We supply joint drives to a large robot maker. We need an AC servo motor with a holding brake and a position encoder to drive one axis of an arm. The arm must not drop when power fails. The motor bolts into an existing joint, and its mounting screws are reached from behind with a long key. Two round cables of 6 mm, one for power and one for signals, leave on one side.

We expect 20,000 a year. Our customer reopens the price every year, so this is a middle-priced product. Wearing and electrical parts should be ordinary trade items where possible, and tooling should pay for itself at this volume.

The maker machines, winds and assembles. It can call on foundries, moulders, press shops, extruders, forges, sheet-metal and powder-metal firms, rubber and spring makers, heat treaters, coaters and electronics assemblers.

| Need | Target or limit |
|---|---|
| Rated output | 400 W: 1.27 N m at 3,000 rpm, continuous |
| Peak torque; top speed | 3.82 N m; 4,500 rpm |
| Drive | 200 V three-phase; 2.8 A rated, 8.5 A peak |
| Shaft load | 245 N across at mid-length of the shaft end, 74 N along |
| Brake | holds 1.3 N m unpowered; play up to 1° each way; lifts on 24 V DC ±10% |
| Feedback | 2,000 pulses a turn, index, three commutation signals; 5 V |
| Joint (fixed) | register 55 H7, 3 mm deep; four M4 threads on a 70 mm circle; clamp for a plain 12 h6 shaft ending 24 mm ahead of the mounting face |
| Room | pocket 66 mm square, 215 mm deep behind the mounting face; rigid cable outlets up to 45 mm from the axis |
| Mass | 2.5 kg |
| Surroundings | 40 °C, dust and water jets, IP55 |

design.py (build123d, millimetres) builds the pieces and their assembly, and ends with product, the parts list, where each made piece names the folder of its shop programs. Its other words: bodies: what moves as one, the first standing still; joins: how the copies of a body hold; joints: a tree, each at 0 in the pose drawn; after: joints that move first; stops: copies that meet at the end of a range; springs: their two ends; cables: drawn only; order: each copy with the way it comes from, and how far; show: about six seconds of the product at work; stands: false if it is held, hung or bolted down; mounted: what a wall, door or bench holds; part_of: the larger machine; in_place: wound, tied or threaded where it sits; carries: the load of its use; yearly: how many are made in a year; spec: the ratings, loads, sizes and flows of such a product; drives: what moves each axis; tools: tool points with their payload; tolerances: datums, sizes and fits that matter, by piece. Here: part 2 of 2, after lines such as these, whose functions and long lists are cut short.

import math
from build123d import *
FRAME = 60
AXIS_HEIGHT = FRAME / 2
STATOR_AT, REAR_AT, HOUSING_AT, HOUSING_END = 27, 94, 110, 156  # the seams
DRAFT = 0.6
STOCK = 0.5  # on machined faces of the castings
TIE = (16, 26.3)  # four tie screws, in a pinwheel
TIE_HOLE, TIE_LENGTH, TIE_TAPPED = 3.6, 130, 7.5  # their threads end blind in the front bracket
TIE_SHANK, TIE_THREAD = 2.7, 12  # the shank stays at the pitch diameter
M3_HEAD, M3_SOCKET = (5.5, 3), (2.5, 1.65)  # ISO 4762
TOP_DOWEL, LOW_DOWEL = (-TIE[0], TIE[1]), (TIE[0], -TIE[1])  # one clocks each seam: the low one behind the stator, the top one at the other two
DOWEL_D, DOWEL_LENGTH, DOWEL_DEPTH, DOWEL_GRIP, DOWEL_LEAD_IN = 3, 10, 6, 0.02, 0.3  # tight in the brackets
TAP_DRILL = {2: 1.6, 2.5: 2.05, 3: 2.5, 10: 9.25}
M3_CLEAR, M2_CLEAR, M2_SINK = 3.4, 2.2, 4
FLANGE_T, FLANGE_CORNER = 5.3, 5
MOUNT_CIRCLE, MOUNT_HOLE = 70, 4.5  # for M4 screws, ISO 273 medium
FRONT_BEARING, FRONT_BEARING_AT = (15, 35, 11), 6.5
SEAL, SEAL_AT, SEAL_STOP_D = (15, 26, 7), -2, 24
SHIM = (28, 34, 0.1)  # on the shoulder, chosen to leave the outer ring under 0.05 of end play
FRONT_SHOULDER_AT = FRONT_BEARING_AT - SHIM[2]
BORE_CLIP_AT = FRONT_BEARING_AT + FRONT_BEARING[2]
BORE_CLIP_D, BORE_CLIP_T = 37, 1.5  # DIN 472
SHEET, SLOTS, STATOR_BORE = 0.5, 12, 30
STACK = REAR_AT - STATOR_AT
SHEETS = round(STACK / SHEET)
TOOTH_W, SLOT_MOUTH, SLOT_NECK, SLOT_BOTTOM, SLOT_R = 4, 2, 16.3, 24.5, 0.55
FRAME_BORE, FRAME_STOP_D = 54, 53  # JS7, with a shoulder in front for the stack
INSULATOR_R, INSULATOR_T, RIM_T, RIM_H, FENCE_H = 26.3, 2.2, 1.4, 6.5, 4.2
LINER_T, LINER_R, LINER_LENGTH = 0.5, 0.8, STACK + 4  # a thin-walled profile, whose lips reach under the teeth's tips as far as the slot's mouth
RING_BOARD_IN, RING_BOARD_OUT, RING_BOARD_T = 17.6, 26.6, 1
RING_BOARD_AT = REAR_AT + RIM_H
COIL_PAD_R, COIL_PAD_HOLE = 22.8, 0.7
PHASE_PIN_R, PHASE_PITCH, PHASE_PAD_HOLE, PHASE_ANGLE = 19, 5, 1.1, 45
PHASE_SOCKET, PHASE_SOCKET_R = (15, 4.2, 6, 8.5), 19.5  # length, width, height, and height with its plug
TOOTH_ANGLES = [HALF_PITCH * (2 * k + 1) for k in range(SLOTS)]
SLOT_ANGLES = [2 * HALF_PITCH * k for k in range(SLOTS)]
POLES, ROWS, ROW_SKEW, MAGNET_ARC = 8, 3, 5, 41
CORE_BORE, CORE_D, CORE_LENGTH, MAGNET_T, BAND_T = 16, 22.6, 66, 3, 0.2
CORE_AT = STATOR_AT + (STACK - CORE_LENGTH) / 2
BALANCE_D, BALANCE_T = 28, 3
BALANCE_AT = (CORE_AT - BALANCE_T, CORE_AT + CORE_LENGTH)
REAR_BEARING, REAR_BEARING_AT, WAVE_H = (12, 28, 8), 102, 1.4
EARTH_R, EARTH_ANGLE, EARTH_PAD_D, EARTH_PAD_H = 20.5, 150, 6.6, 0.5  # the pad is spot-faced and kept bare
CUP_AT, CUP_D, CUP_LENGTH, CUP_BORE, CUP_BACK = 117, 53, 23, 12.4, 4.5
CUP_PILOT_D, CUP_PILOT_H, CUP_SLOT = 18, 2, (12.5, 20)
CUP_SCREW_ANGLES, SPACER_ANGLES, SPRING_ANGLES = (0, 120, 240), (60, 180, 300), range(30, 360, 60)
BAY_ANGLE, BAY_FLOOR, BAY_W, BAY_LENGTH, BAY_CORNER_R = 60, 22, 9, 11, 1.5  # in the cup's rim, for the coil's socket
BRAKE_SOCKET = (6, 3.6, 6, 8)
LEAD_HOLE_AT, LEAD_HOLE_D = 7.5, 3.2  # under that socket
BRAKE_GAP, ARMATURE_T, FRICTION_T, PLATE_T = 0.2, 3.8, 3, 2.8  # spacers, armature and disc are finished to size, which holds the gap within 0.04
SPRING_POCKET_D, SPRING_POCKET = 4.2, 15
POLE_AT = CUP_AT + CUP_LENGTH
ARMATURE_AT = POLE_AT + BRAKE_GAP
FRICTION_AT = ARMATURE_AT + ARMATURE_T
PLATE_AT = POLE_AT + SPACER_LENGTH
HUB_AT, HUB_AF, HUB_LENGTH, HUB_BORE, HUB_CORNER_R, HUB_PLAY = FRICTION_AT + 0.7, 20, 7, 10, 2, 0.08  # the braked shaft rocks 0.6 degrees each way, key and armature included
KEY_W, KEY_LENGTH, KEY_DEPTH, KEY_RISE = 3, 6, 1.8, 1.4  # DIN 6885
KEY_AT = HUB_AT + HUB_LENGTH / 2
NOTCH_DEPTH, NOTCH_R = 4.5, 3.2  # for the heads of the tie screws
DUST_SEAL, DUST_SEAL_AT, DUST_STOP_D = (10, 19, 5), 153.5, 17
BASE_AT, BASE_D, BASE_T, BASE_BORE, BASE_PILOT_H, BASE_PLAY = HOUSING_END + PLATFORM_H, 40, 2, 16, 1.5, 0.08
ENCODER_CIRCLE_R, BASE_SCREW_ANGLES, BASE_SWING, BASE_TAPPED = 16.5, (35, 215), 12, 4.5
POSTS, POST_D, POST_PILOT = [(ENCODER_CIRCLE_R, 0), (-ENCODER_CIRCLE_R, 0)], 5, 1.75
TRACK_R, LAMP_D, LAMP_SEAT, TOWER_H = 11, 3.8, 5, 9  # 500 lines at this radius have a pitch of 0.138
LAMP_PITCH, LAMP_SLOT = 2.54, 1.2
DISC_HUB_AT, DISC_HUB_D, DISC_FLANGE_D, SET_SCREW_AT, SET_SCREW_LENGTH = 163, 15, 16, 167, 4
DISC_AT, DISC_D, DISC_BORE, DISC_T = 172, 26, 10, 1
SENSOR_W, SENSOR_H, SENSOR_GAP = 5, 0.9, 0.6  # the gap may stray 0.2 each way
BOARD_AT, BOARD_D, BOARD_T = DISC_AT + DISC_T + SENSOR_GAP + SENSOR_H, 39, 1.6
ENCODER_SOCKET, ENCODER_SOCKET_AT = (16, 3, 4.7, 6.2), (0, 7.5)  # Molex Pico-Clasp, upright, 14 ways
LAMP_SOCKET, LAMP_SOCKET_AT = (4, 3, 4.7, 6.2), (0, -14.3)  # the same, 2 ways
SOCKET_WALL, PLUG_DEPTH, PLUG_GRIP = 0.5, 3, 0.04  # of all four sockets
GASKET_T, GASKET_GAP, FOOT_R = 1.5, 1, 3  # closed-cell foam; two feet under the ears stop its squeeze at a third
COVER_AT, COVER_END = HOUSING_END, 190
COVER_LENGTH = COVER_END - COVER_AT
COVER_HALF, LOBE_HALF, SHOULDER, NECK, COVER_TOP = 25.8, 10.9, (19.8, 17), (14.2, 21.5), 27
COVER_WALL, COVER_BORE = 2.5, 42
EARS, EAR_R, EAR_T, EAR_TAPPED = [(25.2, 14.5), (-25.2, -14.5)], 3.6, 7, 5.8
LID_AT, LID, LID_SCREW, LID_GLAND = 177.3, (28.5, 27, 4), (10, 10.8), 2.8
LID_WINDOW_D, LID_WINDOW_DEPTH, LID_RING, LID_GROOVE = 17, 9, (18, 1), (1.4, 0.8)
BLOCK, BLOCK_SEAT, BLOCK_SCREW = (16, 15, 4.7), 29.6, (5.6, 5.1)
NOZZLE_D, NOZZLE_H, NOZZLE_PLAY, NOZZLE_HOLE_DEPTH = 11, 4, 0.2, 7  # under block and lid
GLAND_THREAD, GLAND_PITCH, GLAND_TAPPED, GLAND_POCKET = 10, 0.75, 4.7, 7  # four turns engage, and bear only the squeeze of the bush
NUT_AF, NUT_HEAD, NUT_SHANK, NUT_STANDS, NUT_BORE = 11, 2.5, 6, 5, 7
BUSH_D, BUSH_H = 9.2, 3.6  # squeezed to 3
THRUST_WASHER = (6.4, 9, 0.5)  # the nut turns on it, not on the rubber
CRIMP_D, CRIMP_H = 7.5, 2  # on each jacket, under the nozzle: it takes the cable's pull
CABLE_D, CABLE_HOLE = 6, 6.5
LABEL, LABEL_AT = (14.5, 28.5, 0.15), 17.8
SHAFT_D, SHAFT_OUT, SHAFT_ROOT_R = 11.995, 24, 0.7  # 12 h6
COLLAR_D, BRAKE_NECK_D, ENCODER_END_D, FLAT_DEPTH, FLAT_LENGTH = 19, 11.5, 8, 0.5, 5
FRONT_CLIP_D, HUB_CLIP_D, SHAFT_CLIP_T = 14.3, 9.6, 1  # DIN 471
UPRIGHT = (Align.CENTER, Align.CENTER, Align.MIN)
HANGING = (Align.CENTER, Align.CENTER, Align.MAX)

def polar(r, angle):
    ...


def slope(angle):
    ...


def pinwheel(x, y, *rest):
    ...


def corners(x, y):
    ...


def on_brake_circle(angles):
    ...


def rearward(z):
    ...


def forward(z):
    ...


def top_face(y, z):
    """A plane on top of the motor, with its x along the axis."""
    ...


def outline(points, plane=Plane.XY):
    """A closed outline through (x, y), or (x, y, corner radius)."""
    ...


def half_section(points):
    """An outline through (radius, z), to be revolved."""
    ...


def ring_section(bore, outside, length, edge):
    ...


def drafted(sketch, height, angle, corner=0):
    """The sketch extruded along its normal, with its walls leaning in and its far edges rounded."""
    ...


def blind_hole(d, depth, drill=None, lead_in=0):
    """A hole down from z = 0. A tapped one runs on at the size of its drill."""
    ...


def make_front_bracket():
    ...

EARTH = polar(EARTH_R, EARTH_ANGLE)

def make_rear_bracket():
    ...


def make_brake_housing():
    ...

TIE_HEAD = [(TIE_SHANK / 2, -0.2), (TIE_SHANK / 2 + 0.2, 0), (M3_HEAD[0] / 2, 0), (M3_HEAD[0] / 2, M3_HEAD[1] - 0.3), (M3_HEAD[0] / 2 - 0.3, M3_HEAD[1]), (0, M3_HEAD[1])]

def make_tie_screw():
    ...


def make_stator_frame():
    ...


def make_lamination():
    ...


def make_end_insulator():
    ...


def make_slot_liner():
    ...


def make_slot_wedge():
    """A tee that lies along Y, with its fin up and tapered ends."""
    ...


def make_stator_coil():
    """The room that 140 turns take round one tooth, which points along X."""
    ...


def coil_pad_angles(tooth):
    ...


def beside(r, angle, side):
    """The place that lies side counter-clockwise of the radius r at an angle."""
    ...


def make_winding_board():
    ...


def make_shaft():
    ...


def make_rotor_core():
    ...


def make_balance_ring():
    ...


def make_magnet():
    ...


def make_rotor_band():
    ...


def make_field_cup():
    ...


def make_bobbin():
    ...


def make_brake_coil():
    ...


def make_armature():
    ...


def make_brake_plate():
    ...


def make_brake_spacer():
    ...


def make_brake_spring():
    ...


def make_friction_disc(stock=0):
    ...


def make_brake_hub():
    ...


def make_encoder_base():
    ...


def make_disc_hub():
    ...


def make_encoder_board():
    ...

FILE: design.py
def cover_corners(scallop=3):
    a, b = SHOULDER
    side = [(LOBE_HALF, -COVER_HALF, 1), (LOBE_HALF, -a, scallop), (b, -a, 1.2), (a, -b, 1.2), (a, -LOBE_HALF, scallop), (COVER_HALF, -LOBE_HALF, 1),
            (COVER_HALF, LOBE_HALF, 1), (a, LOBE_HALF, scallop), (a, b, 1.5), (*NECK, 1.5), (NECK[0], COVER_TOP + 1.1, 1)]
    return side + [(-x, y, r) for x, y, r in side[::-1]]


def window_core(length=12):
    r = LID_WINDOW_D / 2 - STOCK - 0.2
    with BuildPart() as core:
        with Locations(top_face(COVER_TOP - LID_WINDOW_DEPTH + STOCK, LID_AT - COVER_AT)):
            Cone(r, r + length * slope(2), length, align=UPRIGHT)
    return core.part


def encoder_cover_casting():
    lobe = (2 * (COVER_HALF - COVER_WALL), 2 * (LOBE_HALF - COVER_WALL))
    with BuildPart() as casting:
        add(drafted(outline(cover_corners(), rearward(GASKET_GAP)), COVER_LENGTH - GASKET_GAP, 1))
        with BuildSketch(rearward(GASKET_GAP), mode=Mode.PRIVATE) as ears:
            for x, y in EARS:
                SlotCenterPoint((0.9 * x, 0.9 * y), (x, y), 2 * EAR_R)
        add(drafted(ears.sketch, EAR_T - GASKET_GAP, 2))
        with Locations(*[(x, y, GASKET_GAP) for x, y in EARS]):
            Cone(FOOT_R - 0.15, FOOT_R, GASKET_GAP + STOCK, align=HANGING)
        with BuildSketch(rearward(GASKET_GAP), mode=Mode.PRIVATE) as room:
            Circle(COVER_BORE / 2 + 0.05)
            Rectangle(*lobe)
            Rectangle(*lobe, rotation=90)
            fillet(room.vertices(), 1.5)
        add(drafted(room.sketch, COVER_LENGTH - GASKET_GAP - COVER_WALL, 1.3, 0.6), mode=Mode.SUBTRACT)
        add(window_core(), mode=Mode.SUBTRACT)
    return casting.part


def make_encoder_cover():
    with BuildPart() as cover:
        add(encoder_cover_casting())
        split(bisect_by=rearward(0))
        split(bisect_by=top_face(COVER_TOP, 0), keep=Keep.BOTTOM)
        with Locations(*EARS):
            Hole(M3_CLEAR / 2, EAR_T)
        with Locations(top_face(COVER_TOP, LID_AT - COVER_AT)):
            Cylinder(LID_WINDOW_D / 2, LID_WINDOW_DEPTH, align=HANGING, mode=Mode.SUBTRACT)
            with Locations(*corners(*LID_SCREW)):
                add(blind_hole(2, 4.7, TAP_DRILL[2]), mode=Mode.SUBTRACT)
    return cover.part


def gasket_outline():
    """The cover's outline; its scallops clear the feet, which keep it from turning."""
    return outline([(x, min(y, COVER_TOP), r) for x, y, r in cover_corners(4.5)])


def make_cover_gasket():
    with BuildPart() as gasket:
        extrude(gasket_outline(), GASKET_T)
        Hole(COVER_BORE / 2)
    return gasket.part


# ---------------------------------------------------------------- cable outlets


def outlet_casting(size, gland):
    """A plate with a nozzle under it and a cored pocket for the gland."""
    top, floor, pocket = size[2], size[2] - GLAND_POCKET + STOCK, TAP_DRILL[GLAND_THREAD] / 2 - STOCK
    with BuildPart() as casting:
        with BuildSketch(mode=Mode.PRIVATE) as plate:
            RectangleRounded(size[0], size[1], 1.2)
        add(drafted(plate.sketch, top, 2))
        chamfer(casting.edges().group_by(Axis.Z)[-1], 0.3)
        with Locations((gland, 0)):
            Cone(NOZZLE_D / 2 - 0.12, NOZZLE_D / 2, NOZZLE_H, align=HANGING)
            Cone(CABLE_HOLE / 2, CABLE_HOLE / 2 + 0.2, NOZZLE_H, align=HANGING, mode=Mode.SUBTRACT)
        with Locations((gland, 0, floor)):
            Cone(pocket - 0.1, pocket + 0.2, top - floor, align=UPRIGHT, mode=Mode.SUBTRACT)
    return casting.part


def outlet_holes(size, gland, screw):
    with BuildPart() as holes:
        with Locations((gland, 0, size[2])):
            Cylinder(TAP_DRILL[GLAND_THREAD] / 2, GLAND_POCKET, align=HANGING)
            Cylinder(GLAND_THREAD / 2, GLAND_TAPPED, align=HANGING)
        with Locations(*[(x, y, size[2]) for x, y in corners(*screw)]):
            Cylinder(M2_CLEAR / 2, size[2], align=HANGING)
            Cone(M2_CLEAR / 2, M2_SINK / 2, (M2_SINK - M2_CLEAR) / 2, align=HANGING)
    return holes.part


def make_outlet_block():
    with BuildPart() as block:
        add(outlet_casting(BLOCK, 0))
        add(outlet_holes(BLOCK, 0, BLOCK_SCREW), mode=Mode.SUBTRACT)
    return block.part


def cover_lid_casting():
    inner, (width, depth) = LID_RING[0] / 2 - 0.1, LID_GROOVE
    with BuildPart() as casting:
        add(outlet_casting(LID, LID_GLAND))
        revolve(half_section([(inner, 0), (inner + width, 0), (inner + width - 0.05, depth), (inner + 0.05, depth)]), Axis.Z, mode=Mode.SUBTRACT)
    return casting.part


def make_cover_lid():
    with BuildPart() as lid:
        add(cover_lid_casting())
        add(outlet_holes(LID, LID_GLAND, LID_SCREW), mode=Mode.SUBTRACT)
    return lid.part


NUT_RELIEF_D, NUT_RELIEF, NUT_FLARE = 9, 1.2, 1.2


def make_gland_nut():
    r, bore, flats, neck = GLAND_THREAD / 2, NUT_BORE / 2, NUT_AF / 2, NUT_RELIEF_D / 2
    section = [(bore, -NUT_SHANK), (r - 0.6, -NUT_SHANK), (r, 0.6 - NUT_SHANK), (r, -NUT_RELIEF), (neck, -NUT_RELIEF), (neck, 0), (flats + 2, 0),
               (flats + 2, NUT_HEAD - 2 * slope(30)), (flats, NUT_HEAD), (bore + NUT_FLARE, NUT_HEAD), (bore, NUT_HEAD - NUT_FLARE)]
    with BuildPart() as nut:
        with BuildSketch(rearward(-NUT_SHANK)):
            RegularPolygon(flats, 6, major_radius=False)
        extrude(amount=NUT_SHANK + NUT_HEAD)
        revolve(half_section(section), Axis.Z, mode=Mode.INTERSECT)
    return nut.part


def make_gland_bush():
    with BuildPart() as bush:
        Cylinder(BUSH_D / 2, BUSH_H, align=UPRIGHT)
        Hole(CABLE_D / 2)
    return bush.part


def make_label():
    with BuildPart() as label:
        with BuildSketch():
            RectangleRounded(*LABEL[:2], 1)
        extrude(amount=LABEL[2])
    return label.part


# ---------------------------------------------------------------- bought parts


def bearing_rings(bore, outside, width):
    parting, ball = bore + 0.32 * (outside - bore), 0.15 * (outside - bore)
    with BuildPart() as inner:
        revolve(ring_section(bore, parting, width, 0.3), Axis.Z)
        with Locations((0, 0, width / 2)):
            Torus((bore + outside) / 4, ball + 0.02, mode=Mode.SUBTRACT)
    with BuildPart() as outer:
        revolve(ring_section(parting + 0.2, outside, width, 0.3), Axis.Z)
        with Locations((0, 0, width / 2)):
            Torus((bore + outside) / 4, ball)
    return inner.part, outer.part


def lip_seal(shaft, outside, width):
    """The air side lies on z = 0."""
    r, h = shaft / 2, (outside - shaft) / 2
    ring = [(0.93, 0), (1, 0.1), (1, 0.9), (0.93, 1), (0.76, 1), (0.72, 0.95), (0.72, 0.28)]
    lip = [(0.3, 0.28), (0.25, 0.42), (0.3, 0.56), (0.3, 0.76), (0.36, 0.8), (0.36, 0.88), (0.3, 0.95), (0.23, 0.95), (0, 0.72), (0.205, 0.28), (0.22, 0)]
    with BuildPart() as seal:
        revolve(half_section([(r + a * h, b * width) for a, b in ring] + [(r + a * width, b * width) for a, b in lip]), Axis.Z)
    return seal.part


def make_bore_circlip():
    outer, lug, wide, hole, gap = BORE_CLIP_D / 2, 5.4, 3.4, 2.5, 6.8
    reach, across = outer - lug + hole, gap / 2 + hole
    turn = math.asin(across / reach)
    with BuildPart() as ring:
        with BuildSketch() as flat:
            Circle(outer + wide)
            with Locations((0, -0.2 * wide)):
                Circle(outer - 0.8 * wide, mode=Mode.SUBTRACT)
            with Locations(Rot(0, 0, math.degrees(turn)) * Pos(-gap / 4, -outer)):
                Rectangle(2 * hole + gap / 2, 2 * lug)
            mirror(about=Plane.YZ)
            Circle(outer, mode=Mode.INTERSECT)
            Rectangle(gap, 2 * outer, align=(Align.CENTER, Align.MAX), mode=Mode.SUBTRACT)
            fillet(flat.vertices(), 0.2 * wide)
            with Locations(*[(side * across, -reach * math.cos(turn)) for side in (-1, 1)]):
                Circle(hole / 2, mode=Mode.SUBTRACT)
        extrude(amount=BORE_CLIP_T)
    return ring.part


def shaft_circlip(groove, lug, wide, hole, gap):
    inner, across = groove / 2, gap / 2 + hole
    with BuildPart() as ring:
        with BuildSketch() as flat:
            with Locations((0, 0.2 * wide)):
                Circle(inner + 0.8 * wide)
            with Locations((-across, -0.6 * inner), (across, -0.6 * inner)):
                Rectangle(2 * hole, inner + lug, align=(Align.CENTER, Align.MAX))
            Circle(inner + lug, mode=Mode.INTERSECT)
            Circle(inner, mode=Mode.SUBTRACT)
            Rectangle(gap, inner + 2 * lug, align=(Align.CENTER, Align.MAX), mode=Mode.SUBTRACT)
            fillet(flat.vertices(), 0.15 * wide)
            down = math.sqrt((inner + lug - hole) ** 2 - across**2)
            with Locations((-across, -down), (across, -down)):
                Circle(hole / 2, mode=Mode.SUBTRACT)
        extrude(amount=SHAFT_CLIP_T)
    return ring.part


def make_wave_washer():
    sheet = 0.4
    wave = (WAVE_H - sheet) / 2
    rims = [Edge.make_spline([(*polar(d / 2, a), wave + wave * math.cos(math.radians(3 * a))) for a in range(0, 360, 10)], periodic=True) for d in (22, 27.6)]
    with BuildPart() as washer:
        extrude(Face.make_surface_from_curves(*rims), amount=sheet, dir=(0, 0, 1))
    return washer.part


def make_key():
    with BuildPart() as key:
        with BuildSketch():
            SlotOverall(KEY_LENGTH, KEY_W)
        extrude(amount=KEY_W)
        chamfer(key.edges().group_by(Axis.Z)[0] + key.edges().group_by(Axis.Z)[-1], 0.2)
    return key.part


def make_dowel():
    with BuildPart() as dowel:
        Cylinder(DOWEL_D / 2, DOWEL_LENGTH, align=UPRIGHT)
        chamfer(dowel.edges().filter_by(GeomType.CIRCLE), 0.3)
    return dowel.part


def shank(d, length):
    return [(0, -length), (0.38 * d, -length), (d / 2, 0.12 * d - length)]


def cap_screw(length):
    """ISO 4762 M3."""
    with BuildPart() as screw:
        revolve(half_section([*shank(3, length), (1.5, 0), *TIE_HEAD[2:]]), Axis.Z)
        with BuildSketch(forward(M3_HEAD[1])):
            RegularPolygon(M3_SOCKET[0] / 2, 6, major_radius=False)
        extrude(amount=M3_SOCKET[1], mode=Mode.SUBTRACT)
    return screw.part


def button_screw(length):
    """ISO 7380 M3."""
    with BuildPart() as screw:
        with BuildSketch(Plane.XZ):
            with BuildLine():
                Polyline((1.15, 1.65), (0, 1.65), *shank(3, length), (1.5, 0), (2.85, 0), (2.85, 0.25))
                RadiusArc((2.85, 0.25), (1.15, 1.65), -3.3)
            make_face()
        revolve(axis=Axis.Z)
        with BuildSketch(forward(1.65)):
            RegularPolygon(1, 6, major_radius=False)
        extrude(amount=1.04, mode=Mode.SUBTRACT)
    return screw.part


def cross_recessed_screw(section, top, recess):
    with BuildPart() as screw:
        revolve(half_section(section), Axis.Z)
        for angle in (0, 90):
            with Locations((0, 0, top)):
                Box(recess, recess / 4, 0.45 * recess, rotation=(0, 0, angle), align=HANGING, mode=Mode.SUBTRACT)
    return screw.part


def pan_screw(d, length, head, high):
    return cross_recessed_screw([*shank(d, length), (d / 2, 0), (head / 2, 0), (head / 2, high, 0.5 * high), (0, high)], high, head / 2)


def make_countersunk_screw():
    """ISO 7046 M2 x 8."""
    return cross_recessed_screw([*shank(2, 8), (1, -1), (1.9, -0.1), (1.9, 0), (0, 0)], 0, 1.9)


def make_set_screw():
    with BuildPart() as screw:
        revolve(half_section([*shank(3, SET_SCREW_LENGTH), (1.5, 0), (0, 0)]), Axis.Z)
        with BuildSketch(forward(0)):
            RegularPolygon(0.75, 6, major_radius=False)
        extrude(amount=1.5, mode=Mode.SUBTRACT)
    return screw.part


def washer(bore, outside, thick):
    with BuildPart() as ring:
        Cylinder(outside / 2, thick, align=UPRIGHT)
        Hole(bore / 2)
    return ring.part


LOCK_WASHER_T, TOOTHED_T, WASHER_T = 1, 0.4, 0.5  # as sold
TAG_D, TAG_T, TAG_BARREL_D, TAG_BARREL = 5.7, 0.75, 3.3, (5, 9.8)  # likewise


def make_lock_washer():
    with BuildPart() as ring:
        add(washer(3.6, 5.6, LOCK_WASHER_T))
        with Locations(Location((2.8, 0, LOCK_WASHER_T / 2), (30, 0, 0))):
            Box(2.8, 0.22, 4, mode=Mode.SUBTRACT)
    return ring.part


def make_toothed_washer():
    """DIN 6797 A, with its teeth pressed flat."""
    with BuildPart() as ring:
        add(washer(3.2, 6, TOOTHED_T))
        with PolarLocations(3, 6):
            Box(1.4, 1.2, TOOTHED_T, align=UPRIGHT, mode=Mode.SUBTRACT)
    return ring.part


def make_earth_tag():
    start, end = TAG_BARREL
    with BuildPart() as tag:
        with BuildSketch():
            Circle(TAG_D / 2)
            Rectangle(start + 1, 2.4, align=(Align.MIN, Align.CENTER))
            Circle(1.6, mode=Mode.SUBTRACT)
        extrude(amount=TAG_T)
        with Locations(Plane((start, 0, TAG_BARREL_D / 2), z_dir=(1, 0, 0))):
            add(washer(TAG_BARREL_D - 2 * TAG_T, TAG_BARREL_D, end - start))
    return tag.part


def make_lid_ring():
    with BuildPart() as ring:
        Torus((LID_RING[0] + LID_RING[1]) / 2, LID_RING[1] / 2)
    return ring.part


def make_lamp():
    with BuildPart() as lamp:
        revolve(half_section([(0, 0), (LAMP_D / 2, 0), (LAMP_D / 2, 1), (1.5, 1), (1.5, 5.15, 1.4), (0, 5.15)]), Axis.Z)
    return lamp.part


def make_sensor():
    with BuildPart() as sensor:
        Box(SENSOR_W, SENSOR_W, SENSOR_H, align=HANGING)
    return sensor.part


def keyed_socket(length, width, height, mated):
    """It stands on z = 0 and opens along +Z."""
    with BuildPart() as socket:
        Box(length, width, height, align=UPRIGHT)
        with Locations((0, 0, height)):
            Box(length - 2 * SOCKET_WALL, width - 2 * SOCKET_WALL - PLUG_GRIP, PLUG_DEPTH, align=HANGING, mode=Mode.SUBTRACT)
        with Locations((length / 2, 0.4, height)):
            Box(4 * SOCKET_WALL, 0.7, PLUG_DEPTH, align=HANGING, mode=Mode.SUBTRACT)
    return socket.part


def keyed_plug(length, width, height, mated):
    """As it sits in the socket of the same sizes."""
    with BuildPart() as plug:
        with Locations((0, 0, mated)):
            Box(length - 2 * SOCKET_WALL, width - 2 * SOCKET_WALL, mated - height + PLUG_DEPTH, align=HANGING)
            with Locations((length / 2 - SOCKET_WALL, 0.4)):
                Box(2 * SOCKET_WALL, 0.6, mated - height + PLUG_DEPTH, align=HANGING)  # the key
    return plug.part


# ---------------------------------------------------------------- places


def along(x, across=(0, 0), turn=0, flip=False):
    """A place x behind the mounting face, with the piece's Z along the axis."""
    return Plane((x, 0, AXIS_HEIGHT), x_dir=(0, 1, 0), z_dir=(1, 0, 0)).location * Pos(*across) * Rot(0, 0, turn) * Rot(0, 180 * flip, 0)


def above(x, height, y=0, turn=0):
    """An upright place, at a height over the axis."""
    return Location((x, y, AXIS_HEIGHT + height), (0, 0, turn))


STACK_MIDDLE = STATOR_AT + STACK / 2
TIE_SEAT = HOUSING_END - NOTCH_DEPTH
BLOCK_TOP, LID_TOP = BLOCK_SEAT + BLOCK[2], COVER_TOP + LID[2]
OUTLETS = [(HOUSING_AT, BLOCK_TOP), (LID_AT + LID_GLAND, LID_TOP)]
TAG_AT, TAG_TURN = HOUSING_AT + EARTH_PAD_H + TOOTHED_T, EARTH_ANGLE + 100
RING_BOARD_TOP, BOARD_TOP = RING_BOARD_AT + RING_BOARD_T, BOARD_AT + BOARD_T
BRAKE_SOCKET_R = BAY_FLOOR + BRAKE_SOCKET[1] / 2
PHASE_PLACE = along(RING_BOARD_TOP, polar(PHASE_SOCKET_R, PHASE_ANGLE), PHASE_ANGLE + 90)
BRAKE_PLACE = along(CUP_AT + BAY_LENGTH, polar(BRAKE_SOCKET_R, BAY_ANGLE), BAY_ANGLE + 90, flip=True)
NOZZLE_ENDS = [(HOUSING_AT, BLOCK_SEAT - NOZZLE_H), (LID_AT + LID_GLAND, COVER_TOP - NOZZLE_H)]
BASE_SCREWS = [polar(ENCODER_CIRCLE_R, a) for a in BASE_SCREW_ANGLES]

if __name__ == "__main__":
    lamination, insulator, liner, wedge, coil, magnet = make_lamination(), make_end_insulator(), make_slot_liner(), make_slot_wedge(), make_stator_coil(), make_magnet()
    balance_ring, spring, spacer, dowel, nut, bush = make_balance_ring(), make_brake_spring(), make_brake_spacer(), make_dowel(), make_gland_nut(), make_gland_bush()
    front_inner, front_outer = bearing_rings(*FRONT_BEARING)
    rear_inner, rear_outer = bearing_rings(*REAR_BEARING)
    tie_screw, cup_screw, plate_screw, cover_screw = make_tie_screw(), cap_screw(30), button_screw(16), cap_screw(12)
    base_screw, board_screw, outlet_screw = pan_screw(2.5, 6, 5, 2.1), pan_screw(2.2, 6.5, 4.2, 1.8), make_countersunk_screw()
    lock_washer, base_washer, thrust_washer, crimp_ring = make_lock_washer(), washer(2.7, 6, WASHER_T), washer(*THRUST_WASHER), washer(CABLE_D, CRIMP_D, CRIMP_H)
    assembly = Compound(children=[
        along(0) * make_front_bracket(),  # Front bracket-1
        along(STATOR_AT) * make_stator_frame(),  # Stator frame-1
        along(REAR_AT) * make_rear_bracket(),  # Rear bracket-1
        along(HOUSING_AT) * make_brake_housing(),  # Brake housing-1
        along(COVER_AT) * make_encoder_cover(),  # Encoder cover-1
        *[along(STATOR_AT + k * SHEET) * lamination for k in range(SHEETS)],  # Lamination
        along(STATOR_AT, flip=True) * insulator,  # End insulator-1
        along(REAR_AT) * insulator,  # End insulator-2
        *[along(STACK_MIDDLE - LINER_LENGTH / 2, turn=a) * liner for a in SLOT_ANGLES],  # Slot liner
        *[along(STACK_MIDDLE, turn=a) * Plane.YZ.offset(SLOT_NECK + LINER_T).location * wedge for a in SLOT_ANGLES],  # Slot wedge
        *[along(STACK_MIDDLE, turn=a) * coil for a in TOOTH_ANGLES],  # Stator coil
        along(RING_BOARD_AT) * make_winding_board(),  # Winding board-1
        PHASE_PLACE * keyed_socket(*PHASE_SOCKET),  # Phase socket-1
        PHASE_PLACE * keyed_plug(*PHASE_SOCKET),  # Phase plug-1
        *[along(x, p) * dowel for x, p in ((STATOR_AT - DOWEL_DEPTH, TOP_DOWEL), (REAR_AT + DOWEL_DEPTH - DOWEL_LENGTH, LOW_DOWEL), (HOUSING_AT - DOWEL_DEPTH, TOP_DOWEL))],  # Dowel
        *[along(TIE_SEAT, p) * tie_screw for p in pinwheel(*TIE)],  # Tie screw
        along(0) * make_shaft(),  # Shaft-1
        along(CORE_AT) * make_rotor_core(),  # Rotor core-1
        *[along(x) * balance_ring for x in BALANCE_AT],  # Balance ring
        *[along(CORE_AT + (row + 0.5) * CORE_LENGTH / ROWS, turn=360 * k / POLES + row * ROW_SKEW) * magnet for row in range(ROWS) for k in range(POLES)],  # Magnet
        along(CORE_AT) * make_rotor_band(),  # Rotor band-1
        along(FRONT_SHOULDER_AT) * washer(*SHIM),  # Bearing shim-1
        along(FRONT_BEARING_AT) * front_inner,  # Front bearing inner ring-1
        along(FRONT_BEARING_AT) * front_outer,  # Front bearing outer ring-1
        along(REAR_BEARING_AT) * rear_inner,  # Rear bearing inner ring-1
        along(REAR_BEARING_AT) * rear_outer,  # Rear bearing outer ring-1
        along(BORE_CLIP_AT) * make_bore_circlip(),  # Bore circlip-1
        along(FRONT_BEARING_AT - SHAFT_CLIP_T) * shaft_circlip(FRONT_CLIP_D, 3.6, 2.2, 1.7, 3.3),  # Bearing circlip-1
        along(REAR_BEARING_AT + REAR_BEARING[2]) * make_wave_washer(),  # Wave washer-1
        along(SEAL_AT + SEAL[2], flip=True) * lip_seal(*SEAL),  # Shaft seal-1
        along(TAG_AT - TOOTHED_T, EARTH) * make_toothed_washer(),  # Toothed washer-1
        along(TAG_AT, EARTH, TAG_TURN) * make_earth_tag(),  # Earth tag-1
        along(TAG_AT + TAG_T, EARTH) * lock_washer,  # Lock washer-1
        along(TAG_AT + TAG_T + LOCK_WASHER_T, EARTH) * pan_screw(3, 8, 5.6, 2.4),  # Earth screw-1
        along(CUP_AT) * make_field_cup(),  # Field cup-1
        along(CUP_AT + CUP_BACK, turn=BAY_ANGLE - 90) * make_bobbin(),  # Bobbin-1
        along(CUP_AT + CUP_BACK) * make_brake_coil(),  # Brake coil-1
        BRAKE_PLACE * keyed_socket(*BRAKE_SOCKET),  # Brake socket-1
        BRAKE_PLACE * keyed_plug(*BRAKE_SOCKET),  # Brake plug-1
        *[along(POLE_AT - SPRING_POCKET, p) * spring for p in on_brake_circle(SPRING_ANGLES)],  # Brake spring
        *[along(POLE_AT, p) * spacer for p in on_brake_circle(SPACER_ANGLES)],  # Brake spacer
        along(ARMATURE_AT) * make_armature(),  # Armature-1
        along(FRICTION_AT) * make_friction_disc(),  # Friction disc-1
        along(PLATE_AT) * make_brake_plate(),  # Brake plate-1
        *[along(PLATE_AT + PLATE_T, p) * plate_screw for p in on_brake_circle(SPACER_ANGLES)],  # Plate screw
        *[along(POLE_AT, p) * cup_screw for p in on_brake_circle(CUP_SCREW_ANGLES)],  # Cup screw
        above(KEY_AT, HUB_BORE / 2 - KEY_DEPTH) * make_key(),  # Key-1
        along(HUB_AT) * make_brake_hub(),  # Brake hub-1
        along(HUB_AT + HUB_LENGTH) * shaft_circlip(HUB_CLIP_D, 3.3, 1.8, 1.5, 2.4),  # Hub circlip-1
        along(DUST_SEAL_AT + DUST_SEAL[2], flip=True) * lip_seal(*DUST_SEAL),  # Dust seal-1
        along(BASE_AT) * make_encoder_base(),  # Encoder base-1
        *[along(BASE_AT + BASE_T, p) * base_washer for p in BASE_SCREWS],  # Base washer
        *[along(BASE_AT + BASE_T + WASHER_T, p) * base_screw for p in BASE_SCREWS],  # Base screw
        along(BASE_AT + LAMP_SEAT, (0, -TRACK_R)) * make_lamp(),  # Encoder lamp-1
        along(DISC_HUB_AT) * make_disc_hub(),  # Disc hub-1
        above(SET_SCREW_AT, ENCODER_END_D / 2 - FLAT_DEPTH + SET_SCREW_LENGTH) * make_set_screw(),  # Set screw-1
        along(DISC_AT) * washer(DISC_BORE, DISC_D, DISC_T),  # Code disc-1
        along(BOARD_AT) * make_encoder_board(),  # Encoder board-1
        along(BOARD_AT, (0, -TRACK_R)) * make_sensor(),  # Encoder sensor-1
        along(BOARD_TOP, ENCODER_SOCKET_AT) * keyed_socket(*ENCODER_SOCKET),  # Encoder socket-1
        along(BOARD_TOP, ENCODER_SOCKET_AT) * keyed_plug(*ENCODER_SOCKET),  # Encoder plug-1
        along(BOARD_TOP, LAMP_SOCKET_AT) * keyed_socket(*LAMP_SOCKET),  # Lamp socket-1
        along(BOARD_TOP, LAMP_SOCKET_AT) * keyed_plug(*LAMP_SOCKET),  # Lamp plug-1
        *[along(BOARD_TOP, p) * board_screw for p in POSTS],  # Board screw
        along(HOUSING_END) * make_cover_gasket(),  # Cover gasket-1
        *[along(COVER_AT + EAR_T, p) * cover_screw for p in EARS],  # Cover screw
        above(LID_AT, COVER_TOP) * make_cover_lid(),  # Cover lid-1
        above(LID_AT, COVER_TOP + LID_GROOVE[1] / 2) * make_lid_ring(),  # Lid O-ring-1
        *[above(LID_AT + x, LID_TOP, y) * outlet_screw for x, y in corners(*LID_SCREW)],  # Lid screw
        above(HOUSING_AT, BLOCK_SEAT) * make_outlet_block(),  # Outlet block-1
        *[above(HOUSING_AT + x, BLOCK_TOP, y) * outlet_screw for x, y in corners(*BLOCK_SCREW)],  # Block screw
        *[above(x, top - GLAND_POCKET) * bush for x, top in OUTLETS],  # Gland bush
        *[above(x, top + NUT_STANDS - NUT_HEAD - NUT_SHANK - THRUST_WASHER[2]) * thrust_washer for x, top in OUTLETS],  # Thrust washer
        *[above(x, end - CRIMP_H) * crimp_ring for x, end in NOZZLE_ENDS],  # Crimp ring
        *[above(x, top + NUT_STANDS - NUT_HEAD, turn=15) * nut for x, top in OUTLETS],  # Gland nut
        above(LABEL_AT, FRAME / 2 - (LABEL_AT - FLANGE_T) * slope(DRAFT)) * Rot(0, DRAFT, 0) * make_label(),  # Label-1
    ])


# ---------------------------------------------------------------- wiring


def point(x, across, heading):
    """A point of a cable, x behind the mounting face; heading is (along, across, up)."""
    return ["frame", [x, across[0], AXIS_HEIGHT + across[1]], list(heading)]


def cable(d, colour, *points):
    return {"d": d, "finish": colour, "through": list(points)}


def core(d, colour, leaves, arrives, *spots):
    """A core through (x, across, up), which bends evenly from the heading that it leaves with to the one that it arrives with."""
    chords = [(Vector(*b) - Vector(*a)).normalized() for a, b in zip(spots, spots[1:])]
    headings = [leaves, *[(a + b).normalized() for a, b in zip(chords, chords[1:])], arrives]
    return cable(d, f"{colour} plastic", *[point(x, across, heading) for (x, *across), heading in zip(spots, headings)])


def bend(x, across, up, radius, start, end):
    """Points of a cable round (x, up), from one angle to another; 0 is toward the rear."""
    way = 1 if end > start else -1
    return [point(x + u, (across, up + v), (-way * v / radius, 0, way * u / radius)) for u, v in (polar(radius, a) for a in range(start, end + way, 45 * way))]


def lead_path(x, top, end, start, arcs):
    """From the jacket's end up through a gland, then bent toward the shaft by arcs of (radius, degrees from upright)."""
    height, lean = top + start, 0
    path = [point(x, (0, end), (0, 0, 1)), point(x, (0, height), (0, 0, 1))]
    for radius, to in arcs:
        (c0, s0), (c1, s1) = polar(radius, lean), polar(radius, to)
        x, height, lean = x - c0 + c1, height + s1 - s0, to
        path.append(point(x, (0, height), (-s1 / radius, 0, c1 / radius)))
    return path

def cut_ends(path, d, circle, colours):
    """The cores that show where a cable is cut."""
    _, end, heading = path[-1]
    middle, way, side = Vector(*end), Vector(*heading), Vector(0, 1, 0)
    spots = [middle + side * u + way.cross(side) * v for u, v in (polar(circle, 360 * k / len(colours)) for k in range(len(colours)))]
    return [cable(d, f"{colour} plastic", ["frame", list(p - way), heading], ["frame", list(p + way * 0.6), heading]) for p, colour in zip(spots, colours)]


UP, DOWN, AHEAD, BACK = (0, 0, 1), (0, 0, -1), (-1, 0, 0), (1, 0, 0)
POWER_END, SIGNAL_END = (end - CRIMP_H - 0.2 for _, end in NOZZLE_ENDS)
POWER_PATH = lead_path(*OUTLETS[0], POWER_END, 1.5, [(18.3, 58), (55, 70)])
SIGNAL_PATH = lead_path(*OUTLETS[1], SIGNAL_END, 0.5, [(18.3, 52), (62, 84)])

# The six cores of the power cable: where each leaves the jacket, its way round the rear bracket's hub, and its end
CORE_CIRCLE_R, BAY_OUT = 1.7, (0, *polar(1, BAY_ANGLE))
CORE_STARTS = {a: (HOUSING_AT + polar(CORE_CIRCLE_R, a)[0], polar(CORE_CIRCLE_R, a)[1], POWER_END) for a in range(0, 360, 60)}
PHASE_WAYS = {"red": [CORE_STARTS[120], (111, 1.9, 18.9), (115.6, 6.5, 15.7), (114.8, 14.8, 11.2)],
              "white": [CORE_STARTS[180], (108.7, 0.7, 20), (109.9, 2.2, 18), (114.8, 8.1, 15.8), (113.9, 12, 14.4)],
              "black": [CORE_STARTS[240], (110.8, -1.1, 19.4), (115, 1.6, 17.2), (116.2, 5.7, 17.1), (114.4, 9, 17.4)]}
BRAKE_WAYS = {-1: [CORE_STARTS[60], (111.6, 2.8, 20.3), (114.2, 7.1, 19.4), (117.3, 11.8, 19.8)],
              1: [CORE_STARTS[0], (112.7, 2.1, 19.4), (113, 7.2, 18.5), (115.6, 10.6, 20.6)]}
EARTH_WAY = [CORE_STARTS[300], (112.1, -3.4, 18.6), (115.2, -10.2, 13.6), (115.8, -14.5, 4.1), (115.9, -13.2, -7.5), (114, -18, -10.6), (112.2, -22.6, -7.2)]
TAG_END = (TAG_AT + TAG_BARREL_D / 2, *[a + b for a, b in zip(EARTH, polar(TAG_BARREL[1], TAG_TURN))])

# The encoder's leads
LAMP_AT, PLUG_TOP, LEAD_BEND_R, LAMP_LANE = BASE_AT + LAMP_SEAT, BOARD_TOP + ENCODER_SOCKET[3], 3.6, -BOARD_D / 2 - 1
LAMP_LOOP_R = (LAMP_SOCKET_AT[1] - LAMP_LANE) / 2

# Supplies, all from the drive in the robot's cabinet, which fuses them and whose stop button cuts the first two:
#   200 V three-phase from its inverter, 2.8 A rated and 8.5 A peak: red, white and black cores of 0.5 mm2 to the phase plug; green to the earth tag.
#   24 V DC, 0.43 A, by a relay with suppressor: two yellow cores to the brake plug.
#   5 V DC, 0.21 A: one pair of the olive cable to the encoder plug, and from the board to the lamp plug; six pairs return A, B, Z, U, V and W.
CABLES = [
    cable(CABLE_D, "black rubber", *POWER_PATH),
    cable(CABLE_D, "#55523a rubber", *SIGNAL_PATH),
    *cut_ends(POWER_PATH, 1.6, CORE_CIRCLE_R, ("yellow", "green", "black", "red", "white", "yellow")),
    *cut_ends(SIGNAL_PATH, 1.2, 1.5, ("white", "brown", "white", "orange", "white", "grey", "red")),
    *[core(1.3, colour, DOWN, AHEAD, *way, (RING_BOARD_TOP + PHASE_SOCKET[3], *beside(PHASE_SOCKET_R, PHASE_ANGLE, k * PHASE_PITCH))) for k, (colour, way) in enumerate(PHASE_WAYS.items(), -1)],
    *[core(1, "yellow", DOWN, BACK, *way, (CUP_AT + BAY_LENGTH - BRAKE_SOCKET[3], *beside(BRAKE_SOCKET_R, BAY_ANGLE, side))) for side, way in BRAKE_WAYS.items()],
    # The earth core lies in a loop, so that it is the last to come taut
    core(1.3, "green", DOWN, (0, *polar(-1, TAG_TURN)), *EARTH_WAY, TAG_END),
    # Start and finish of the brake coil, sleeved and potted with it
    *[cable(0.9, "white plastic", *[point(CUP_AT + LEAD_HOLE_AT, beside(r, BAY_ANGLE, side), BAY_OUT) for r in (CUP_SLOT[1] - 0.5, BAY_FLOOR)]) for side in BRAKE_WAYS],
    # Start and finish of each stator coil
    *[cable(0.4, "copper", point(REAR_AT + INSULATOR_T + 2.5, polar(COIL_PAD_R, a), BACK), point(RING_BOARD_TOP, polar(COIL_PAD_R, a), BACK))
      for tooth in TOOTH_ANGLES for a in coil_pad_angles(tooth)],
    # The lamp's leads leave its underside, run out through the tower's slot and round the board's edge
    *[cable(0.5, f"{colour} plastic", *bend(LAMP_AT, 0, leg - r, r, 90, 180), *bend(LAMP_AT, side, LAMP_LANE + r, r, 180, 270), *bend(PLUG_TOP, side, LAMP_LANE + LAMP_LOOP_R, LAMP_LOOP_R, -90, 90))
      for colour, side, leg, r in (("red", -0.5, -TRACK_R - LAMP_PITCH / 2, 2), ("black", 0.5, -TRACK_R + LAMP_PITCH / 2, 2.6))],
    # Seven twisted pairs, each as one strand
    *[cable(1, f"{colour} plastic", point(LID_AT + LID_GLAND + (-1) ** k * 0.8, (0.6 * k, SIGNAL_END), DOWN), *bend(PLUG_TOP, 2 * k, ENCODER_SOCKET_AT[1] + LEAD_BEND_R, LEAD_BEND_R, 0, -90))
      for k, colour in enumerate(("red", "blue", "brown", "green", "orange", "grey", "white"), -3)],
]


# ---------------------------------------------------------------- product


def copies(name, count, first=1):
    return [f"{name}-{k}" for k in range(first, count + 1)]


def put(names, way, travel=40):
    return {"put": [names] if isinstance(names, str) else names, "from": list(way), "travel": travel}


def made(folder, material, finish, **more):
    return {"folder": folder, "material": material, "finish": finish, **more}


def bought(name, material, finish, grams, **more):
    return {"bought": name, "material": material, "finish": finish, "grams": grams, **more}


def gland_thread(x, top):
    return [{"male": False, "d": GLAND_THREAD, "pitch": GLAND_PITCH, "from": [x, 0, top], "to": [x, 0, top - GLAND_TAPPED]}]


PAINT = "#232427 paint"
LAMINATIONS, MAGNETS, COILS = copies("Lamination", SHEETS), copies("Magnet", POLES * ROWS), copies("Stator coil", SLOTS)
LINERS, WEDGES = copies("Slot liner", SLOTS), copies("Slot wedge", SLOTS)
OUTLET_SCREW = bought("countersunk screw ISO 7046 M2x8", "steel", "blackened steel", 0.2, threads=[{"male": True, "d": 2, "pitch": 0.4, "from": [0, 0, -1], "to": [0, 0, -8]}])

product = {
    "name": "AC servo motor, 400 W, with holding brake and encoder",
    "yearly": 20000,
    "pieces": {
        "Front bracket": made("front_bracket", "aluminium A380", PAINT),
        "Rear bracket": made("rear_bracket", "aluminium A380", PAINT),
        "Brake housing": made("brake_housing", "aluminium A380", PAINT),
        "Encoder cover": made("encoder_cover", "aluminium A380", PAINT),
        "Cover lid": made("cover_lid", "aluminium A380", PAINT, threads=gland_thread(LID_GLAND, LID[2])),
        "Outlet block": made("outlet_block", "aluminium A380", PAINT, threads=gland_thread(0, BLOCK[2])),
        "Stator frame": made("stator_frame", "aluminium 6063-T6", PAINT),
        "Tie screw": made("tie_screw", "bolt steel 23MnB4", "blackened steel", threads=[{"male": True, "d": 3, "pitch": 0.5, "from": [0, 0, TIE_THREAD - TIE_LENGTH], "to": [0, 0, -TIE_LENGTH]}]),
        "Lamination": made("lamination", "electrical steel M400-50A", "steel"),
        "End insulator": made("end_insulator", "PBT-GF30 V0", "#e2d3ae plastic"),
        "Slot liner": made("slot_liner", "PPSU", "#e6c98a plastic"),
        "Slot wedge": made("slot_wedge", "PBT-GF30 V0", "white plastic"),
        "Winding board": made("winding_board", "FR4", "green plastic"),
        "Shaft": made("shaft", "steel C45", "bright steel"),
        "Rotor core": made("rotor_core", "steel C45", "bright steel"),
        "Balance ring": made("balance_ring", "brass C360", "brass"),
        "Field cup": made("field_cup", "sintered steel", "phosphated steel"),  # soft-magnetic sintered iron
        "Bobbin": made("bobbin", "PBT-GF30 V0", "black plastic"),
        "Armature": made("armature", "mild steel S235", "phosphated steel"),
        "Brake plate": made("brake_plate", "mild steel S235", "phosphated steel"),
        "Brake spacer": made("brake_spacer", "mild steel S235", "bright steel"),
        "Brake spring": made("brake_spring", "spring steel", "bright steel"),
        "Friction disc": made("friction_disc", "bakelite", "#5a4632 plastic"),
        "Brake hub": made("brake_hub", "sintered steel", "steel"),
        "Encoder base": made("encoder_base", "PBT-GF30", "black plastic"),
        "Disc hub": made("disc_hub", "aluminium 6061-T6", "aluminium"),
        "Encoder board": made("encoder_board", "FR4", "green plastic"),
        "Cover gasket": made("cover_gasket", "foam", "black rubber"),
        "Gland nut": made("gland_nut", "brass C360", "nickel", threads=[{"male": True, "d": GLAND_THREAD, "pitch": GLAND_PITCH, "from": [0, 0, -NUT_RELIEF], "to": [0, 0, -NUT_SHANK]}]),
        "Gland bush": made("gland_bush", "rubber FKM", "black rubber"),
        "Label": made("label", "PET", "#2f74c0 plastic"),
        "Stator coil": bought("enamelled copper wire 0.265 mm, class F, motor winding of 140 turns", "copper", "copper", 11.1),
        "Brake coil": bought("enamelled copper wire 0.236 mm, class F, brake coil of 1350 turns, 24 V 10 W", "copper", "copper", 55),
        "Magnet": bought("arc magnet NdFeB N42SH, R14.3 x R11.3 x 21.9, 41 degrees", "NdFeB", "nickel", 4.5),
        "Rotor band": bought("glass banding tape 0.2 mm, resin-impregnated", "glass fibre", "#d8cf9f plastic", 2.3),
        # Both bearings are ordered as 2Z: shielded on both sides and filled for life with a polyurea grease for 150 C
        "Front bearing inner ring": {"bought": "BEARING 6202"},
        "Front bearing outer ring": {"bought": "BEARING 6202"},
        "Rear bearing inner ring": {"bought": "BEARING 6001"},
        "Rear bearing outer ring": {"bought": "BEARING 6001"},
        "Bearing shim": bought("shim ring 28 x 34 x 0.1, steel, from a set of 0.1 to 0.35 in steps of 0.05", "steel", "bright steel", 0.2),
        "Bore circlip": bought("bore circlip DIN 472 35 x 1.5, groove 37 x 1.6", "spring steel", "blackened spring steel", 3.3),
        "Bearing circlip": bought("shaft circlip DIN 471 15 x 1, groove 14.3 x 1.1", "spring steel", "blackened spring steel", 0.7),
        "Hub circlip": bought("shaft circlip DIN 471 10 x 1, groove 9.6 x 1.1", "spring steel", "blackened spring steel", 0.4),
        "Wave washer": bought("wave spring washer for bearing 6001, 27.6 x 22 x 0.4, 80 N", "spring steel", "bright steel", 0.7, flexible=True),
        "Shaft seal": bought("rotary shaft seal 15 x 26 x 7, type A, FKM", "rubber", "black rubber", 5.5),
        "Dust seal": bought("rotary shaft seal 10 x 19 x 5, springless, FKM", "rubber", "black rubber", 2),
        "Key": bought("parallel key DIN6885 A 3 x 3 x 6, steel C45", "steel C45", "bright steel", 0.4),
        "Dowel": {"bought": f"ISO2338 {DOWEL_D}x{DOWEL_LENGTH}"},
        "Lock washer": bought("spring lock washer M3, DIN 7980, square section, 3.1 x 5.6 x 1", "spring steel", "blackened steel", 0.1),
        "Toothed washer": bought("toothed lock washer DIN 6797 A 3.2, tinned", "spring steel", "tinned", 0.05),
        "Earth tag": bought("crimp ring terminal M3, bare, 0.5 to 1.5 mm2", "copper, tinned", "tinned", 0.5),
        "Earth screw": {"bought": "ISO7045 M3x8"},
        "Plate screw": {"bought": "ISO7380 M3x16"},
        "Cup screw": {"bought": "ISO4762 M3x30"},
        "Cover screw": {"bought": "ISO4762 M3x12", "finish": "blackened steel"},
        "Base screw": {"bought": "ISO7045 M2.5x6"},
        "Base washer": {"bought": "ISO7089 M2.5"},
        "Board screw": {"bought": "TAPPING 2.2x6.5"},
        "Set screw": {"bought": f"ISO4026 M3x{SET_SCREW_LENGTH}"},
        "Lid screw": OUTLET_SCREW,
        "Block screw": OUTLET_SCREW,
        "Lid O-ring": {"bought": f"ORING {LID_RING[0]}x{LID_RING[1]}"},
        "Thrust washer": bought("PTFE washer 6.4 x 9 x 0.5", "PTFE", "white plastic", 0.04),
        "Crimp ring": bought("strain-relief crimp ring for a 6 mm cable, 7.5 x 2", "brass", "nickel", 0.3),
        "Code disc": bought("glass code disc 26 x 10 x 1, 500 lines, index and 8-pole commutation tracks", "glass", "clear", 1.1),
        "Encoder lamp": bought("infrared LED 3 mm, 850 nm, collimated within 3 degrees, 20 mA, 0.03 W, automotive grade, with 40 mm leads", "epoxy", "clear", 0.2),
        "Encoder sensor": bought("6-channel phased photodiode array, 4-fold interpolation to 2000 pulses, 5 V, 125 C, QFN 5 x 5", "epoxy", "black plastic", 0.1),
        "Encoder socket": bought("Molex Pico-Clasp socket 501331-1407, 14 ways, upright, 105 C", "nylon", "#e8e2d0 plastic", 0.3),
        "Encoder plug": bought("Molex Pico-Clasp plug 501330-1400, 14 ways, keyed, 105 C", "PBT", "white plastic", 0.2),
        "Lamp socket": bought("Molex Pico-Clasp socket 501331-0207, 2 ways, upright, 105 C", "nylon", "#e8e2d0 plastic", 0.1),
        "Lamp plug": bought("Molex Pico-Clasp plug 501330-0200, 2 ways, keyed, 105 C", "PBT", "white plastic", 0.1),
        "Phase socket": bought("board socket, 3 ways at 5 mm, upright, 250 V 10 A, 150 C", "PPS", "#e8e2d0 plastic", 0.6),
        "Phase plug": bought("crimp plug, 3 ways at 5 mm, keyed, 250 V 10 A, 150 C", "PPS", "white plastic", 0.6),
        "Brake socket": bought("socket with solder pins, 2 ways at 2 mm, 50 V 2 A, 150 C", "PPS", "#e8e2d0 plastic", 0.2),
        "Brake plug": bought("crimp plug, 2 ways at 2 mm, keyed, 50 V 2 A, 150 C", "PPS", "white plastic", 0.1),
    },
    "bodies": {
        "frame": ["Front bracket-1"],
        # The friction disc turns with the rotor but floats along its hub, by half the gap when the brake lifts
        "rotor": ["Shaft-1", "Rotor core-1", *copies("Balance ring", 2), *MAGNETS, "Rotor band-1", "Front bearing inner ring-1", "Rear bearing inner ring-1", "Bearing circlip-1",
                  "Key-1", "Brake hub-1", "Hub circlip-1", "Friction disc-1", "Disc hub-1", "Set screw-1", "Code disc-1"],
        "armature": ["Armature-1"],
    },
    "joins": [
        # The earth screw goes in dry. The other screws and the gland nuts take medium thread-locker, which is no join of its own here
        *[[a, b, "weld"] for a, b in zip(LAMINATIONS, LAMINATIONS[1:])],  # four laser seams, in the grooves
        # The frame is shrunk on at 180 C, up to its shoulder, over a film of one-part class H epoxy that cures in the varnish's bake; the film is no join of its own here
        *[[sheet, "Stator frame-1", "press"] for sheet in LAMINATIONS],
        ["End insulator-1", LAMINATIONS[0], "glue"], ["End insulator-2", LAMINATIONS[-1], "glue"], ["Winding board-1", "End insulator-2", "glue"],
        *[[coil, "End insulator-2", "tie"] for coil in COILS],
        *[[liner, coil, "glue"] for liner, coil in zip(LINERS, COILS)], *[[wedge, liner, "glue"] for wedge, liner in zip(WEDGES, LINERS)],
        *[[dowel, bracket, "press"] for dowel, bracket in zip(copies("Dowel", 3), ("Front bracket-1", "Rear bracket-1", "Rear bracket-1"))],
        # Core, rings and the rear bearing are warmed to go on
        *[[piece, "Shaft-1", "press"] for piece in ("Rotor core-1", *copies("Balance ring", 2), "Front bearing inner ring-1", "Rear bearing inner ring-1")],
        *[[magnet, "Rotor core-1", "glue"] for magnet in MAGNETS],  # in a fixture that clocks them to the shaft's flat
        *[["Rotor band-1", magnet, "glue"] for magnet in MAGNETS],
        ["Shaft seal-1", "Front bracket-1", "press"], ["Dust seal-1", "Brake housing-1", "press"],
        ["Brake coil-1", "Bobbin-1", "linked"], ["Bobbin-1", "Field cup-1", "glue"], ["Brake socket-1", "Field cup-1", "glue"],  # potted in epoxy
        ["Code disc-1", "Disc hub-1", "glue"],  # centred on its tracks while the shaft turns, with the index clocked to the set screw
        ["Encoder lamp-1", "Encoder base-1", "glue"],
        *[[part, "Encoder board-1", "solder"] for part in ("Encoder sensor-1", "Encoder socket-1", "Lamp socket-1")], ["Phase socket-1", "Winding board-1", "solder"],
        *[[f"{name} plug-1", f"{name} socket-1", "press"] for name in ("Phase", "Brake", "Encoder", "Lamp")],
        ["Bore circlip-1", "Front bracket-1", "snap"], ["Bearing circlip-1", "Shaft-1", "snap"], ["Hub circlip-1", "Shaft-1", "snap"],
        ["Label-1", "Front bracket-1", "glue"],
    ],
    "joints": [
        # At 21.6 V and 120 C the brake coil draws the armature with 240 N over the widest new gap, and still lifts the springs' 140 N at a worn gap of 0.36.
        # It is switched, not servoed, and so stands under no drive
        {"name": "brake", "type": "slide", "on": "frame", "moves": "armature", "at": [ARMATURE_AT, 0, AXIS_HEIGHT], "axis": list(AHEAD), "range": [0, BRAKE_GAP]},
        {"name": "shaft", "type": "hinge", "on": "frame", "moves": "rotor", "at": [0, 0, AXIS_HEIGHT], "axis": list(AHEAD), "after": {"brake": BRAKE_GAP}},
    ],
    "stops": [
        {"joint": "brake", "at": 0, "between": ["Armature-1", "Friction disc-1"]},
        {"joint": "brake", "at": BRAKE_GAP, "between": ["Armature-1", "Field cup-1"]},
    ],
    "springs": [{"copy": f"Brake spring-{k}", "from": ["frame", [POLE_AT - SPRING_POCKET, y, AXIS_HEIGHT + z]], "to": ["armature", [ARMATURE_AT, y, AXIS_HEIGHT + z]]}
                for k, (y, z) in enumerate(on_brake_circle(SPRING_ANGLES), 1)],
    "drives": [
        {"joint": "shaft", "by": [COILS[0], MAGNETS[0]], "rated": 1.27, "peak": 3.82, "speed": 4500 * 6, "brake": True},
    ],
    "tools": [{"on": "Shaft-1", "at": [-SHAFT_OUT / 2, 0, AXIS_HEIGHT], "payload_kg": 25}],  # the rated radial load of 245 N, as a mass
    "carries": [{"on": ["Shaft-1"], "newtons": 245}],
    "stands": False,
    "mounted": ["Front bracket-1"],
    "part_of": "robot axis",
    "cables": CABLES,
    "order": [
        {"put": ["Front bracket-1"]},
        put("Dowel-1", BACK),
        put("Bearing shim-1", BACK),  # chosen by gauging the seat against its bearing and circlip
        put(["Front bearing inner ring-1", "Front bearing outer ring-1"], BACK),
        put("Bore circlip-1", BACK),
        {"group": "rotor", "steps": [
            {"put": ["Shaft-1"]},
            put("Balance ring-1", BACK, 160), put("Rotor core-1", BACK, 160), put("Balance ring-2", BACK, 90),
            *[put(magnet, (0, *polar(1, 360 * (k % POLES) / POLES + k // POLES * ROW_SKEW + MAGNET_ARC / 2)), 15) for k, magnet in enumerate(MAGNETS)],
            {"put": ["Rotor band-1"], "in_place": "wound"},
            put(["Rear bearing inner ring-1", "Rear bearing outer ring-1"], BACK, 80),
        ]},
        put("@rotor", BACK, 60),
        put("Bearing circlip-1", AHEAD),
        put("Shaft seal-1", AHEAD),
        {"group": "stator", "steps": [
            {"put": LAMINATIONS[:1]},
            *[put(sheet, BACK, 5) for sheet in LAMINATIONS[1:]],
            put("End insulator-1", AHEAD, 15), put("End insulator-2", BACK, 15),
            put(LINERS, BACK, 80),
            {"put": COILS, "in_place": "wound"},
            put(WEDGES, BACK, 80),
            put("Stator frame-1", AHEAD, 80),
            {"group": "winding board", "steps": [{"put": ["Winding board-1"]}, put("Phase socket-1", BACK, 15)]},
            put("@winding board", BACK, 15),
        ]},
        # Against the magnets' pull the shaft stands between centres, and the stator comes down on the press's guide until the rear bracket is on
        put("@stator", BACK, 160),
        {"group": "rear end", "steps": [
            {"put": ["Rear bracket-1"]},
            put("Dowel-2", AHEAD, 15), put("Dowel-3", BACK, 15), put("Wave washer-1", AHEAD, 25),
        ]},
        put("@rear end", BACK, 90),
        # The power cable comes with its plugs, tag and ring crimped on, and is laid in while the bracket's back is open
        put("Crimp ring-1", UP, 15), put("Phase plug-1", BACK, 15),
        put("Toothed washer-1", BACK, 15), put("Earth tag-1", BACK, 15), put("Lock washer-1", BACK, 15), put("Earth screw-1", BACK, 15),
        {"group": "field", "steps": [
            {"put": ["Field cup-1"]},
            {"group": "brake coil", "steps": [{"put": ["Bobbin-1"]}, {"put": ["Brake coil-1"], "in_place": "wound"}]},
            put("@brake coil", BACK, 25), put("Brake socket-1", BAY_OUT, 10),
        ]},
        put("@field", BACK, 70),
        put(copies("Cup screw", 3), BACK, 50),
        {"put": ["Brake plug-1"], "path": [[-PLUG_DEPTH - 0.5, 0, 0], [0, *polar(10, BAY_ANGLE)]]},
        put(copies("Brake spring", 6), BACK, 20), put(copies("Brake spacer", 3), BACK, 15),
        # Three fingers hold the armature down by its rim until the plate is screwed on, so the disc goes onto the hub unclamped
        put("Armature-1", BACK), put("Key-1", UP, 15), put("Brake hub-1", BACK), put("Hub circlip-1", BACK),
        put("Friction disc-1", BACK), put("Brake plate-1", BACK), put(copies("Plate screw", 3), BACK, 25),
        put("Brake housing-1", BACK, 70),
        put(copies("Tie screw", 4), BACK, 150),
        put("Dust seal-1", BACK, 30),
        {"group": "encoder base", "steps": [{"put": ["Encoder base-1"]}, put("Encoder lamp-1", BACK, 15)]},
        put("@encoder base", BACK, 25),
        put(copies("Base washer", 2), BACK, 20), put(copies("Base screw", 2), BACK, 25),
        put("Disc hub-1", BACK, 20), put("Set screw-1", UP, 25), put("Code disc-1", BACK, 10),
        {"group": "encoder board", "steps": [{"put": ["Encoder board-1"]}, put("Encoder sensor-1", AHEAD, 10), put("Encoder socket-1", BACK, 10), put("Lamp socket-1", BACK, 10)]},
        put("@encoder board", BACK, 15),
        put(copies("Board screw", 2), BACK, 15),
        # Both plugs go in while the board is open; the cover then slides home along the cable, which runs through its window
        put("Cover gasket-1", BACK), put("Lamp plug-1", BACK, 15), put("Encoder plug-1", BACK, 15),
        put("Encoder cover-1", BACK), put(copies("Cover screw", 2), BACK, 50),
        put("Crimp ring-2", UP, 15), put("Lid O-ring-1", UP, 15), put("Cover lid-1", UP, 15), put(copies("Lid screw", 4), UP, 15),
        put("Outlet block-1", UP, 15), put(copies("Block screw", 4), UP, 15),
        put(copies("Gland bush", 2), UP, 15), put(copies("Thrust washer", 2), UP, 15), put(copies("Gland nut", 2), UP, 15),
        put("Label-1", UP, 10),
    ],
    "show": [
        {"move": {"brake": BRAKE_GAP}, "seconds": 0.5},
        {"move": {"shaft": 1080}, "seconds": 2.5},
        {"move": {"shaft": 720}, "seconds": 1.2},
        {"move": {"shaft": 0}, "seconds": 1.5},
        {"move": {"brake": 0}, "seconds": 0.5},
    ],
    "tolerances": {"Balance ring": {"features": [{"at": [0, 0, BALANCE_T / 2], "d": CORE_BORE, "size": "JS7"}]},
                   "Stator frame": {"features": [{"at": [0, 0, STACK / 2], "d": FRAME_BORE, "size": "JS7"}]}},
    "spec": {
        "grams": 2200,
        "volts": 200, "watts": 400, "ip": 55,
        "mates": [["Front bracket-1", f"PCD {MOUNT_CIRCLE}"]],
        "loads": [{"on": "Shaft-1", "newtons": 245, "way": list(DOWN), "at": [-SHAFT_OUT / 2, 0, AXIS_HEIGHT]},
                  {"on": "Shaft-1", "newtons": 74, "way": list(BACK), "at": [-SHAFT_OUT, 0, AXIS_HEIGHT]},
                  {"joint": "shaft", "newton_metres": 3.82}],
    },
}
